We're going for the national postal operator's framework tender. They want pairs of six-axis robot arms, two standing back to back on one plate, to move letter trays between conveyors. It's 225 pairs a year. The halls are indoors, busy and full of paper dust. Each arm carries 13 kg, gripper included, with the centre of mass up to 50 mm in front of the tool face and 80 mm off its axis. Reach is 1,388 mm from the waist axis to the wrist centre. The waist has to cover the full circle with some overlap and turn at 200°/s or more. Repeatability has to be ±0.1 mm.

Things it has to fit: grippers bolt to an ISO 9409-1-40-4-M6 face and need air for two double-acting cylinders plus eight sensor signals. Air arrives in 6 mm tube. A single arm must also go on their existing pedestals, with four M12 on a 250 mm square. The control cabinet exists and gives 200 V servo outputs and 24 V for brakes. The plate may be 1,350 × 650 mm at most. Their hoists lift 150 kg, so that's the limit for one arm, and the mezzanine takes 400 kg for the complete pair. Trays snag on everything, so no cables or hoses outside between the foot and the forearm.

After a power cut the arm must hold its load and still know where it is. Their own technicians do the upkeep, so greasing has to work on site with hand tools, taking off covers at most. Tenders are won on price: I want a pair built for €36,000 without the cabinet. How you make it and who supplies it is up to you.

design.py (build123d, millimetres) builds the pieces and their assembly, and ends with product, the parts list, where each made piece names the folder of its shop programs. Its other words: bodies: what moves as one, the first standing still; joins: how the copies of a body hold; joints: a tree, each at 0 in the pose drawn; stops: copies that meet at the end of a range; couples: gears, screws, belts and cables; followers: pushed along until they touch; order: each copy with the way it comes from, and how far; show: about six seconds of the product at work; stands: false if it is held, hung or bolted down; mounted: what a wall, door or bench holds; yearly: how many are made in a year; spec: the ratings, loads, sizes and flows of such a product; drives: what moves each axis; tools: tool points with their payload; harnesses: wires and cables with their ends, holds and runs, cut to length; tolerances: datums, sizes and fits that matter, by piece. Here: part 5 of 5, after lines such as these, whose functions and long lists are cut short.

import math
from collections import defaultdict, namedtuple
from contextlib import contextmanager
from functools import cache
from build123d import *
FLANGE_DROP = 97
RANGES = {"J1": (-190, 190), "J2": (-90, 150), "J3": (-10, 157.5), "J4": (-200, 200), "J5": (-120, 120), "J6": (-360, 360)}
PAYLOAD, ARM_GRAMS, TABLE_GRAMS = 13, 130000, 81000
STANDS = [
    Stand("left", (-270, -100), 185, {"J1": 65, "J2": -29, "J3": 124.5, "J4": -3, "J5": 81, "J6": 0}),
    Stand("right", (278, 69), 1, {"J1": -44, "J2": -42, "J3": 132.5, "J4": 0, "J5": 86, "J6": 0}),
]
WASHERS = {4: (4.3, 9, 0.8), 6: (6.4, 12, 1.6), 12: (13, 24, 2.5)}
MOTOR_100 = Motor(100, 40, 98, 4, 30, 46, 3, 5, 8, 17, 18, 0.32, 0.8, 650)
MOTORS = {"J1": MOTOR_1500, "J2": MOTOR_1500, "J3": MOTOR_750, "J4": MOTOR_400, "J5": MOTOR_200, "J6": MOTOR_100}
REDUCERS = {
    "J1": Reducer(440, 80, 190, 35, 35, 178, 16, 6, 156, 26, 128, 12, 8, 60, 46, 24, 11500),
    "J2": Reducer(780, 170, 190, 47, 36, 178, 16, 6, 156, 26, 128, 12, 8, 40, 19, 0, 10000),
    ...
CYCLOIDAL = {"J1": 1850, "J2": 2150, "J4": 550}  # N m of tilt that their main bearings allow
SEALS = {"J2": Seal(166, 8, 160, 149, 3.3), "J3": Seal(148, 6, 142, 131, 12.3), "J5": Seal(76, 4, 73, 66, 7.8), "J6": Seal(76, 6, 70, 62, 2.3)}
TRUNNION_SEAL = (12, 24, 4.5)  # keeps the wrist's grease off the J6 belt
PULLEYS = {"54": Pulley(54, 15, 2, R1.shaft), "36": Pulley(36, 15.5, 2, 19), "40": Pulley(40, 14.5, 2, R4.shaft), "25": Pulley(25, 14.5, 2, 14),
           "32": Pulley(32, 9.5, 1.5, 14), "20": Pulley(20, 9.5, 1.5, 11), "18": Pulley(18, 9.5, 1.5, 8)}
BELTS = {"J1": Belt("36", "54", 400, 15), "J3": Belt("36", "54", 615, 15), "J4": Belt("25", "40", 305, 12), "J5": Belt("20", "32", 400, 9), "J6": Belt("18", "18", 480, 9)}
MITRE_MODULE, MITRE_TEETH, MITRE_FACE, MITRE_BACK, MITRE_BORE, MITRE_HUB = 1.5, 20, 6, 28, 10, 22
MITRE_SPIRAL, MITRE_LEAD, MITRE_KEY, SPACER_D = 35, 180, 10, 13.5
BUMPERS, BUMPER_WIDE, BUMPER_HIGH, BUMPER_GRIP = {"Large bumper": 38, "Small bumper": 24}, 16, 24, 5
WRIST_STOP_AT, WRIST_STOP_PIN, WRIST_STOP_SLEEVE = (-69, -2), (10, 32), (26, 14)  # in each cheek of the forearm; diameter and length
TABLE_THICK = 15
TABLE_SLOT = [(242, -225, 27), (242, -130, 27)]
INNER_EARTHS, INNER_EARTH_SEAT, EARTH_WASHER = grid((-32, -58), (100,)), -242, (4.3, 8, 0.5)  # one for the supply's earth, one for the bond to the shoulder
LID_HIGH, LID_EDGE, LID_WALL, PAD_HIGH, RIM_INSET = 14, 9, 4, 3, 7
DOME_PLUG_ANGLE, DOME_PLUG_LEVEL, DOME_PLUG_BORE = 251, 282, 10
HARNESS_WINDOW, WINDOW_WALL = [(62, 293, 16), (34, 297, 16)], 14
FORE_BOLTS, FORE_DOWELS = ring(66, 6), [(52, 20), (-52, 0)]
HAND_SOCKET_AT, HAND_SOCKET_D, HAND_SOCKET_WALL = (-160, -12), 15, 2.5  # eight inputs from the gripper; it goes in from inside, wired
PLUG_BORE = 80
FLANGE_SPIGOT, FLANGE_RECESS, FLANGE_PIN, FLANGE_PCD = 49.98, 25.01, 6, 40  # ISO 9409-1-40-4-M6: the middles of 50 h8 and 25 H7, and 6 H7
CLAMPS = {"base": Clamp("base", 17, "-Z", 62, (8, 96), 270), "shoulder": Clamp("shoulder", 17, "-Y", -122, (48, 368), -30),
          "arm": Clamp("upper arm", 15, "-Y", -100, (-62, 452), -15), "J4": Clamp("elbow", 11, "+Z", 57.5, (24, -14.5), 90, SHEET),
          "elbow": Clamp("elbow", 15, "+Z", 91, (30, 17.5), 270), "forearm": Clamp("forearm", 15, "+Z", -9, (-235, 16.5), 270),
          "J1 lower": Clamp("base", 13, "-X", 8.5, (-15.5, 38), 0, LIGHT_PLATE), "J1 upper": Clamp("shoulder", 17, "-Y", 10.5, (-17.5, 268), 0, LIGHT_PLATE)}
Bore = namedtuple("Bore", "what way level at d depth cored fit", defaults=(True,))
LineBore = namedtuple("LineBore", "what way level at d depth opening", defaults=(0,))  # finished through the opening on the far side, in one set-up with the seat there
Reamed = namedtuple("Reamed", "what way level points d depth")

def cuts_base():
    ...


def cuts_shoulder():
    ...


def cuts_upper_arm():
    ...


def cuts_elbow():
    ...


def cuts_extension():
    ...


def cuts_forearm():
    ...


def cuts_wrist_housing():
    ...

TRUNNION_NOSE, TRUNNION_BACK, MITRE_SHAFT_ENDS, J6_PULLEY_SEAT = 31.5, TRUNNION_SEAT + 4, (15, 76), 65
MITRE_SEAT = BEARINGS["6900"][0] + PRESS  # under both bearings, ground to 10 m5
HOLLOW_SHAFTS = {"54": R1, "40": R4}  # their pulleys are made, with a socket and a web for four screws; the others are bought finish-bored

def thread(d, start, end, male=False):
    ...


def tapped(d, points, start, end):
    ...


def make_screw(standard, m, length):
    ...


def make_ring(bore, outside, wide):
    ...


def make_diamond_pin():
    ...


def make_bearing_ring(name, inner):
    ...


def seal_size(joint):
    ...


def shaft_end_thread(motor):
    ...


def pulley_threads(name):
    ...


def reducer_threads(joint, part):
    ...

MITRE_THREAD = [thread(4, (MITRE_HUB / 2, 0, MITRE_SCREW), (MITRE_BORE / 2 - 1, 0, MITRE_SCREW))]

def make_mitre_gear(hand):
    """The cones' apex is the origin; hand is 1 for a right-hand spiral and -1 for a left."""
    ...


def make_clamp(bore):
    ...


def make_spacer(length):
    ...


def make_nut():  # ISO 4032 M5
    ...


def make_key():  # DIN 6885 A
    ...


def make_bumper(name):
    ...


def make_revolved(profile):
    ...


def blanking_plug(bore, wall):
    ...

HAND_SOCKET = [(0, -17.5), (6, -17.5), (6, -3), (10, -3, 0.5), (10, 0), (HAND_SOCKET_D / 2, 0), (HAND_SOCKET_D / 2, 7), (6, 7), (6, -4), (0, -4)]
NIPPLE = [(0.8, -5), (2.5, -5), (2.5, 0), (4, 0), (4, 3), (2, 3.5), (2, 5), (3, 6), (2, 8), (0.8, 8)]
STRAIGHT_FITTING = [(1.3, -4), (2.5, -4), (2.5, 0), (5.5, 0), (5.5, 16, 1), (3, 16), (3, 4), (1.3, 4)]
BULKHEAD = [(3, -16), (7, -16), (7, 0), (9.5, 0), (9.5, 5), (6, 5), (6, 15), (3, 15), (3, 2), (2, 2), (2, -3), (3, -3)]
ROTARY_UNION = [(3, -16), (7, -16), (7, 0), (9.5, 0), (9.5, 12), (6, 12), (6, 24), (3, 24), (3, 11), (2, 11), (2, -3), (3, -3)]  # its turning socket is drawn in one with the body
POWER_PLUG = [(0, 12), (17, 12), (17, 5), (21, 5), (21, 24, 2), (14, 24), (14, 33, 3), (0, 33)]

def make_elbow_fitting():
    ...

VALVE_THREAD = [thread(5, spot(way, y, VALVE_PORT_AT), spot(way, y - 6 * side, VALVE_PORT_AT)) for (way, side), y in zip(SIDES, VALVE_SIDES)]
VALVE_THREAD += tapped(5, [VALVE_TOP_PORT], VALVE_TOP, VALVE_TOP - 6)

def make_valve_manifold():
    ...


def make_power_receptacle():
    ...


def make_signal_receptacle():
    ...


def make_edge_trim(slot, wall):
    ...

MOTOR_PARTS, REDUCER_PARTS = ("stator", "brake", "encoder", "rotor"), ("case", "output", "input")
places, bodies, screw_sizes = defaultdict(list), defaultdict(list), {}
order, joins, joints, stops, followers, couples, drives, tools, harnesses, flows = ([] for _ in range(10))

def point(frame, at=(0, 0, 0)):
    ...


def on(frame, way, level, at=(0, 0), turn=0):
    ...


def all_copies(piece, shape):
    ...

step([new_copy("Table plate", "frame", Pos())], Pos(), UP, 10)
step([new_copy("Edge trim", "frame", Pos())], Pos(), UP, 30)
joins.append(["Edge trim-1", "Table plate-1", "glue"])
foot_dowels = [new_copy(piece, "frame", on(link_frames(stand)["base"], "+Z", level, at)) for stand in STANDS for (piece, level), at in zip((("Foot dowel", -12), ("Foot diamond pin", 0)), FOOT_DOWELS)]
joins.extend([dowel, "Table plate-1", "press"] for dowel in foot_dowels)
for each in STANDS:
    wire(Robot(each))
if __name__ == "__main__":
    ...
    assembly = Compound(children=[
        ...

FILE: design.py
        *all_copies("Bearing 6824 inner ring", make_bearing_ring("6824", True)),  # Bearing 6824 inner ring
        *all_copies("Bearing 6824 outer ring", make_bearing_ring("6824", False)),  # Bearing 6824 outer ring
        *all_copies("Bearing 6810 inner ring", make_bearing_ring("6810", True)),  # Bearing 6810 inner ring
        *all_copies("Bearing 6810 outer ring", make_bearing_ring("6810", False)),  # Bearing 6810 outer ring
        *all_copies("Set screw M4x6 with thread lock", make_screw("ISO4026", 4, 6)),  # Set screw M4x6 with thread lock
        *all_copies("Set screw M8x8 with thread lock", make_screw("ISO4026", 8, 8)),  # Set screw M8x8 with thread lock
        *all_copies("Cap screw M3x8", make_screw("ISO4762", 3, 8)),  # Cap screw M3x8
        *all_copies("Cap screw M3x10 with thread lock", make_screw("ISO4762", 3, 10)),  # Cap screw M3x10 with thread lock
        *all_copies("Cap screw M3x12", make_screw("ISO4762", 3, 12)),  # Cap screw M3x12
        *all_copies("Cap screw M3x20", make_screw("ISO4762", 3, 20)),  # Cap screw M3x20
        *all_copies("Cap screw M4x10 with thread lock", make_screw("ISO4762", 4, 10)),  # Cap screw M4x10 with thread lock
        *all_copies("Cap screw M4x10", make_screw("ISO4762", 4, 10)),  # Cap screw M4x10
        *all_copies("Cap screw M4x12", make_screw("ISO4762", 4, 12)),  # Cap screw M4x12
        *all_copies("Cap screw M4x14", make_screw("ISO4762", 4, 14)),  # Cap screw M4x14
        *all_copies("Cap screw M4x16", make_screw("ISO4762", 4, 16)),  # Cap screw M4x16
        *all_copies("Cap screw M4x20", make_screw("ISO4762", 4, 20)),  # Cap screw M4x20
        *all_copies("Cap screw M4x30", make_screw("ISO4762", 4, 30)),  # Cap screw M4x30
        *all_copies("Cap screw M4x35", make_screw("ISO4762", 4, 35)),  # Cap screw M4x35
        *all_copies("Cap screw M5x10", make_screw("ISO4762", 5, 10)),  # Cap screw M5x10
        *all_copies("Cap screw M5x12 with thread lock", make_screw("ISO4762", 5, 12)),  # Cap screw M5x12 with thread lock
        *all_copies("Cap screw M5x16 with thread lock", make_screw("ISO4762", 5, 16)),  # Cap screw M5x16 with thread lock
        *all_copies("Cap screw M5x16", make_screw("ISO4762", 5, 16)),  # Cap screw M5x16
        *all_copies("Cap screw M5x50", make_screw("ISO4762", 5, 50)),  # Cap screw M5x50
        *all_copies("Cap screw M6x16", make_screw("ISO4762", 6, 16)),  # Cap screw M6x16
        *all_copies("Cap screw M6x16 with thread lock", make_screw("ISO4762", 6, 16)),  # Cap screw M6x16 with thread lock
        *all_copies("Cap screw M6x20", make_screw("ISO4762", 6, 20)),  # Cap screw M6x20
        *all_copies("Cap screw M6x25", make_screw("ISO4762", 6, 25)),  # Cap screw M6x25
        *all_copies("Cap screw M6x30", make_screw("ISO4762", 6, 30)),  # Cap screw M6x30
        *all_copies("Cap screw M6x45", make_screw("ISO4762", 6, 45)),  # Cap screw M6x45
        *all_copies("Cap screw M6x50", make_screw("ISO4762", 6, 50)),  # Cap screw M6x50
        *all_copies("Cap screw M8x25", make_screw("ISO4762", 8, 25)),  # Cap screw M8x25
        *all_copies("Cap screw M8x30", make_screw("ISO4762", 8, 30)),  # Cap screw M8x30
        *all_copies("Cap screw M12x45", make_screw("ISO4762", 12, 45)),  # Cap screw M12x45
        *all_copies("Button screw M4x8", make_screw("ISO7380", 4, 8)),  # Button screw M4x8
        *all_copies("Button screw M6x8", make_screw("ISO7380", 6, 8)),  # Button screw M6x8
        *all_copies("Nut M5", make_nut()),  # Nut M5
        *all_copies("Spacer M4x12", make_spacer(12)),  # Spacer M4x12
        *all_copies("Harness clamp 17", make_clamp(17)),  # Harness clamp 17
        *all_copies("Harness clamp 15", make_clamp(15)),  # Harness clamp 15
        *all_copies("Harness clamp 13", make_clamp(13)),  # Harness clamp 13
        *all_copies("Harness clamp 11", make_clamp(11)),  # Harness clamp 11
        *all_copies("Washer M4", make_ring(*WASHERS[4])),  # Washer M4
        *all_copies("Washer M6", make_ring(*WASHERS[6])),  # Washer M6
        *all_copies("Washer M12", make_ring(*WASHERS[12])),  # Washer M12
        *all_copies("Earth washer", make_ring(*EARTH_WASHER)),  # Earth washer
        *all_copies("Foot dowel", make_ring(0, 8, 24)),  # Foot dowel
        *all_copies("Foot diamond pin", make_diamond_pin()),  # Foot diamond pin
        *all_copies("Key", make_key()),  # Key
        *all_copies("Dowel", make_ring(0, 6, 16)),  # Dowel
        *all_copies("Left-hand mitre gear", make_mitre_gear(-1)),  # Left-hand mitre gear
        *all_copies("Right-hand mitre gear", make_mitre_gear(1)),  # Right-hand mitre gear
        *all_copies("Bearing spacer", make_ring(10.05, SPACER_D, TRUNNION_BACK - TRUNNION_NOSE - 12)),  # Bearing spacer
        *all_copies("Gear spacer", make_ring(10.05, SPACER_D, TRUNNION_NOSE - MITRE_BACK)),  # Gear spacer
        *all_copies("Large bumper", make_bumper("Large bumper")),  # Large bumper
        *all_copies("Small bumper", make_bumper("Small bumper")),  # Small bumper
        *all_copies("Stop pin", make_ring(0, *WRIST_STOP_PIN)),  # Stop pin
        *all_copies("Stop sleeve", make_ring(WRIST_STOP_PIN[0] - 0.4, *WRIST_STOP_SLEEVE)),  # Stop sleeve
        *all_copies("Drain plug", make_screw("ISO4026", 5, 5)),  # Drain plug
        *all_copies("Grease elbow", make_elbow_fitting()),  # Grease elbow
        *all_copies("Grease union", make_revolved(STRAIGHT_FITTING)),  # Grease union
        *all_copies("Grease nipple", make_revolved(NIPPLE)),  # Grease nipple
        *all_copies("Forearm plug", make_revolved(blanking_plug(PLUG_BORE, 7))),  # Forearm plug
        *all_copies("Deck plug", make_revolved(blanking_plug(DOME_PLUG_BORE, LID_WALL + 0.5))),  # Deck plug
        *all_copies("Edge trim", make_edge_trim(TABLE_SLOT, TABLE_THICK)),  # Edge trim
        *all_copies("Window trim", make_edge_trim([(u, -v, r) for u, v, r in HARNESS_WINDOW], WINDOW_WALL)),  # Window trim
        *all_copies("Hand socket", make_revolved(HAND_SOCKET)),  # Hand socket
        *all_copies("Hand socket nut", make_ring(HAND_SOCKET_D, 19, 3)),  # Hand socket nut
        *all_copies("Power receptacle", make_power_receptacle()),  # Power receptacle
        *all_copies("Power plug", make_revolved(POWER_PLUG)),  # Power plug
        *all_copies("Signal receptacle", make_signal_receptacle()),  # Signal receptacle
        *all_copies("Air inlet", make_revolved(BULKHEAD)),  # Air inlet
        *all_copies("Rotary union", make_revolved(ROTARY_UNION)),  # Rotary union
        *all_copies("Air inlet nut", make_ring(14, 19, 4)),  # Air inlet nut
        *all_copies("Elbow fitting", make_elbow_fitting()),  # Elbow fitting
        *all_copies("Straight fitting", make_revolved(STRAIGHT_FITTING)),  # Straight fitting
        *all_copies("Valve manifold", make_valve_manifold()),  # Valve manifold
    ])

LIGHT_GREY, DARK_BLUE = "#c3c8ca paint", "#242b38 paint"
BRIGHT_SCREWS = ("Button screw M4x8", "Button screw M6x8", "Cap screw M4x12", "Cap screw M4x30", "Cap screw M4x35", "Cap screw M12x45")  # zinc plated; the others are black
CAST = "aluminium A356"


def made(material, finish, *names):
    return {name: {"folder": name.lower().replace(" ", "_"), "material": material, "finish": finish} for name in names}


def bought(name, material, finish, grams=None, threads=()):
    return {"bought": name, "material": material, "finish": finish, **({"grams": round(grams)} if grams else {}), **({"threads": threads} if threads else {})}


def reducer_name(joint):
    unit = REDUCERS[joint]
    if joint in CYCLOIDAL:
        kind = {"J1": "sealed two-stage hollow", "J2": "input-sealed two-stage", "J4": "sealed single-stage hollow"}[joint]  # J2's output seal sits in the shoulder; its input seals keep the grease from the motor
        rpm, bearings = (70, "radial and axial roller") if joint == "J4" else (50, "angular")
        return f"{kind} cycloidal reducer, ratio {unit.ratio}:1, {unit.size} N m rated, output to {rpm} rpm, {bearings} main bearings for {CYCLOIDAL[joint]} N m of tilt"
    return f"strain wave reducer size {unit.size}, ratio {unit.ratio}:1, hat type unit with crossed roller bearing"


def stud(d, length):
    return [thread(d, (0, 0, 0), (0, 0, -length), True)]


def fine_thread(d, pitch, start, end, male=False):
    return [{"male": male, "d": d, "pitch": pitch, "from": [0, 0, start], "to": [0, 0, end]}]


def close_sizes(cuts, seats=0.06, pins=0.06):
    """The bands of a casting's seats and pin holes. Seats that are finished in line stray together."""
    def band(cut, at, position):
        return {"at": point(on(Pos(), cut.way, cut.level, at), (0, 0, -min(cut.depth / 2, 3))), "d": cut.d, "size": "H7", "position": position, "ra": 1.6}

    return {"general": "ISO 2768-mK", "features": [band(cut, cut.at, seats) for cut in cuts if isinstance(cut, LineBore) or isinstance(cut, Bore) and cut.fit and "roughed" not in cut.what]
            + [band(cut, at, 0.035 if cut.points is FORE_DOWELS else pins) for cut in cuts if isinstance(cut, Reamed) for at in cut.points]}


def moved(seconds, **arms):
    return {"move": {f"{s.name} {joint}": angle - s.pose[joint] for s in STANDS for joint, angle in zip(RANGES, arms.get(s.name, s.pose.values()))}, "seconds": seconds}


product = {
    "name": "Six-axis industrial robot arm, 13 kg payload, pair on a plate",
    "yearly": 225,
    "pieces": {
        **made(CAST, LIGHT_GREY, "Base", "Shoulder", "Upper arm", "Elbow", "Forearm extension", "Forearm", "Wrist housing", "Wrist cap", "Deck cover",
               *(f"{hand} {link} cover" for hand in ("Left", "Right") for link in ("shoulder", "elbow", "forearm"))),
        **made(CAST, DARK_BLUE, "Connector frame", "Connector box"),
        **made(CAST, "dark grey paint", "Option cover"),
        **made("mild steel S235", "#9aa2ad paint", "Table plate"),
        **made("steel DC01", LIGHT_GREY, "Bottom plate", "Ramp", "Arm hatch", "Elbow top plate", "Forearm top plate"),
        **made("steel DC01", DARK_BLUE, "Battery hatch", "Blanking plate"),
        **made("mild steel S235", "zinc steel", "J1 motor plate", "J3 motor plate", "J4 motor bracket", "J5 motor plate"),
        **made("steel DC01", "zinc steel", "J6 motor plate", "Base plug plate", "Elbow plug bracket", "J1 lower bracket", "J1 upper bracket"),
        **made("structural steel S355", "zinc steel", "Valve bracket"),
        **made("stainless steel 304", "stainless steel", "Belt shim"),
        **made("foam", "#b4b9bb rubber", "Left shoulder gasket", "Left elbow gasket"),
        **made("rubber NBR", "#b4b9bb rubber", "Right shoulder gasket", "Right elbow gasket", "Arm hatch gasket", "Elbow top gasket", "Forearm top gasket", "Forearm cover gasket"),
        **made("rubber NBR", "black rubber", "Box gasket", "Battery hatch gasket"),
        **made("aluminium 6061-T6", "aluminium", "Valve block", *(f"Pulley {name}T 5M" for name in HOLLOW_SHAFTS)),

        **made("steel C45", "blackened steel", "Support hub", "Wrist trunnion", "Mitre shaft", "Stop block", "Stop dog"),
        **made("steel C45", "nickel", "Tool flange"),
        **made("acetal (POM)", "white plastic", "J1 cable tube", "J4 cable tube"),
        **made("TPU", "black rubber", "J1 buffer"),  # 60 Shore D
        **made("FR4", "green plastic", "Battery board"),
        **{f"Motor {m.watts} W {part}": bought(f"AC servo motor {m.watts} W 200 V, 3000 rpm rated, {6700 if m is MOTOR_100 else 6000} rpm top, short shaft, with absolute encoder and 24 V brake {m.brake} N m", material, finish, share * m.grams,
                                               shaft_end_thread(m) if part == "rotor" else ())
           for m in MOTORS.values() for part, material, finish, share in zip(MOTOR_PARTS, ("steel", "steel", "PA6", "steel"), ("black paint", "dark grey paint", "black plastic", "steel"), (0.55, 0.2, 0.03, 0.22))},
        **{f"{joint} reducer {part}": bought(reducer_name(joint), "steel", "steel", share * u.grams, reducer_threads(joint, part))
           for joint, u in REDUCERS.items() for part, share in zip(REDUCER_PARTS, (0.38, 0.46, 0.16))},
        **{f"Pulley {name}T 5M": bought(f"timing pulley HTD 5M, {p.teeth} teeth, one flange, finish-bored {p.bore} H7", "aluminium", "aluminium", threads=pulley_threads(name)) for name, p in PULLEYS.items() if name not in HOLLOW_SHAFTS},
        **{f"{joint} belt": bought(f"toothed belt HTD {b.length}-5M, {b.wide} mm wide", "rubber", "black rubber") for joint, b in BELTS.items()},
        **{name: bought("rotary shaft seal {} x {} x {}".format(*size), "rubber NBR", "black rubber") for name, size in [*((f"{joint} lip seal", seal_size(joint)) for joint in SEALS), ("Trunnion seal", TRUNNION_SEAL)]},
        **{f"Bearing 6900 {part} ring": bought("ball bearing 6900 C3", "steel", "steel") for part in ("inner", "outer")},
        **{f"Bearing {name} {part} ring": bought(f"sealed ball bearing {name}-{kind}", "steel", "steel", share * grams)
           for name, kind, grams in (("6824", "2RS", 540), ("6810", "2RS C3", 52)) for part, share in (("inner", 0.4), ("outer", 0.6))},
        **{piece: {"bought": f"{standard} M{m}x{length}", **({"finish": "zinc steel"} if piece in BRIGHT_SCREWS else {})} for piece, (standard, m, length) in screw_sizes.items()},
        "Spacer M4x12": bought("hexagon spacer M4 x 12, male and female", "steel", "zinc steel", threads=stud(4, 6) + tapped(4, [(0, 0)], 12, 3)),
        **{f"Harness clamp {c.bore}": bought(f"cushioned cable clamp {c.bore} mm", "steel", "black rubber", 12) for c in CLAMPS.values()},
        **{f"Washer M{m}": {"bought": f"ISO7089 M{m}"} for m in WASHERS},
        "Nut M5": {"bought": "ISO4032 M5"},
        "Earth washer": bought("serrated lock washer DIN 6798 A 4.3", "steel", "zinc steel"),
        "Foot dowel": {"bought": "ISO2338 8x24"},
        "Foot diamond pin": bought("diamond locating pin 8 x 12, press-in shank, hardened and ground", "steel", "steel"),
        "Stop pin": {"bought": "ISO2338 10x32"},
        "Key": bought("parallel key DIN 6885 A 3 x 3 x 10", "steel", "steel"),
        "Dowel": {"bought": "ISO2338 6x16"},
        **{f"{hand}-hand mitre gear": bought(f"spiral mitre bevel gear, {hand.lower()} hand, module 1.5, 20 teeth, hardened and ground", "steel", "blackened steel", threads=MITRE_THREAD) for hand in ("Left", "Right")},
        "Bearing spacer": bought("bearing spacer ring 10 x 13.5 x 15.5", "steel", "steel"),
        "Gear spacer": bought("bearing spacer ring 10 x 13.5 x 3.5", "steel", "steel"),
        **{name: bought(f"polyurethane buffer {long} x {BUMPER_WIDE} x {BUMPER_HIGH}, 70 Shore D, with a steel insert under the screw", "TPU", "black rubber") for name, long in BUMPERS.items()},
        "Stop sleeve": bought("polyurethane buffer sleeve 26 x 14 for a 10 mm pin, 95 Shore A", "TPU", "black rubber"),
        "Drain plug": bought("sealing screw plug M5 x 5, coated with thread lock and sealant", "steel", "zinc steel", threads=stud(5, 5)),
        "Grease elbow": bought("swivel elbow M5 for 6 mm grease line, 150 bar", "brass", "nickel", 18, stud(5, 4)),
        "Grease union": bought("straight union M5 for 6 mm grease line, 150 bar", "brass", "nickel", 8, stud(5, 4)),
        "Deck plug": bought("blanking plug 10 mm", "TPE", "grey plastic"),
        "Window trim": bought("self-adhesive edge trim for 14 mm wall", "rubber", "black rubber"),
        "Hand socket": bought("push-pull panel socket, rear mounting, 12 contacts, M15 x 1, sealed", "brass", "nickel", 18, fine_thread(15, 1, 0, 7, True)),
        "Hand socket nut": bought("panel nut M15 x 1", "brass", "nickel", 3, fine_thread(15, 1, 0, 3)),
        "Grease nipple": bought("grease nipple M5", "steel", "zinc steel", threads=stud(5, 5)),
        "Forearm plug": bought("blanking plug 80 mm", "TPE", "grey plastic"),
        "Edge trim": bought("self-adhesive edge trim for 15 mm plate", "rubber", "black rubber"),
        "Power receptacle": bought("circular panel receptacle, shell 40, 37 contacts, 13 A 500 V", "PA6", "black plastic", 90, fine_thread(34, 1.5, 12, 3, True)),
        "Power plug": bought("circular cable plug, shell 40, 37 contacts, 13 A 500 V", "PA6", "black plastic", 80, fine_thread(34, 1.5, 5, 12)),
        "Signal receptacle": bought("rectangular panel receptacle with latches, 37 contacts", "zinc", "nickel", 110),
        "Air inlet": bought("push-in bulkhead union for 6 mm tube, M14 x 1", "brass", "nickel", 22, fine_thread(14, 1, 0, -16, True)),
        "Rotary union": bought("rotary push-in bulkhead union for 6 mm tube, ball bearing, M14 x 1", "brass", "nickel", 32, fine_thread(14, 1, 0, -16, True)),
        "Air inlet nut": bought("bulkhead nut M14 x 1", "brass", "nickel", 4, fine_thread(14, 1, 0, 4)),
        "Elbow fitting": bought("push-in swivel elbow M5 for 6 mm tube, self-sealing", "PBT", "black plastic", 7, stud(5, 4)),
        "Straight fitting": bought("push-in fitting M5 for 6 mm tube", "brass", "nickel", 5, stud(5, 4)),
        "Valve manifold": bought("manifold with two 5/2 double solenoid valves, 24 V 0.5 W", "aluminium", "#a9adb0 plastic", 380, VALVE_THREAD),
    },
    "bodies": dict(bodies),
    "joins": joins,
    "joints": joints,  # each arm's own ranges; the controllers keep the two arms off each other and off the plate
    "stops": stops,
    "followers": followers,
    "couples": couples,
    "drives": drives,
    "tools": tools,
    "order": order,
    "tolerances": {"Base": close_sizes(cuts_base()), "Shoulder": close_sizes(cuts_shoulder()), "Upper arm": close_sizes(cuts_upper_arm(), pins=0.1), "Elbow": close_sizes(cuts_elbow()),
                   "Forearm extension": close_sizes(cuts_extension()), "Forearm": close_sizes(cuts_forearm()), "Wrist housing": close_sizes(cuts_wrist_housing()),
                   "Mitre shaft": {"general": "ISO 2768-mK", "features": [{"at": [0, 0, TRUNNION_NOSE + 3], "d": MITRE_SEAT, "size": [-0.004, 0.002], "ra": 0.4}]},
                   "Tool flange": {"general": "ISO 2768-mK", "features": [{"at": [0, 0, 3 - FLANGE_DROP], "d": FLANGE_SPIGOT, "size": [-0.019, 0.02], "ra": 1.6},
                                                                          {"at": [0, 0, 3 - FLANGE_DROP], "d": FLANGE_RECESS, "size": [-0.01, 0.011], "ra": 1.6},
                                                                          {"at": [FLANGE_PCD / 2, 0, 3 - FLANGE_DROP], "d": FLANGE_PIN, "size": "H7", "position": 0.06, "ra": 1.6}]}},
    # Rails, all from the controller's cabinet, whose stop circuit cuts the drives and drops the brakes:
    #   200 V three-phase, one amplifier a motor (8.5, 8.5, 4.8, 2.6, 1.3 and 0.8 A): power receptacle, wires U V W and earth to each motor
    #   24 V brake outputs (0.4 A each): power receptacle, one pair to each motor
    #   5 V encoder supply (0.6 A) and six serial pairs: signal receptacle, battery board, a screened pair and a twisted supply to each encoder
    #   3.6 V back-up (under 1 mA): three lithium cells on the battery board, through the same cables
    #   24 V valve outputs (0.02 A each): signal receptacle, single wires to the elbow, valve cable to the manifold
    #   24 V hand sensors (0.16 A) and their eight inputs: signal receptacle, single wires to the elbow, two cables to the socket under the forearm
    #   Screens: drain wires to the battery board, whose screws bond them to the housing, and on to the signal receptacle
    "harnesses": harnesses,
    "show": [moved(1.5, left=(30, 45, 100, 0, 35, 90), right=(-15, 45, 100, 0, 35, -90)),
             moved(1.5, left=(-10, 5, 85, 100, -50, 200), right=(25, 5, 85, -100, -50, -200)),
             moved(1.5, left=(-50, 40, 95, 0, 45, 360), right=(55, 40, 95, 0, 45, -360)),
             moved(1.5)],
    "stands": False,
    "mounted": ["Table plate-1"],
    "spec": {"grams": len(STANDS) * ARM_GRAMS + TABLE_GRAMS, "flows": flows},
}
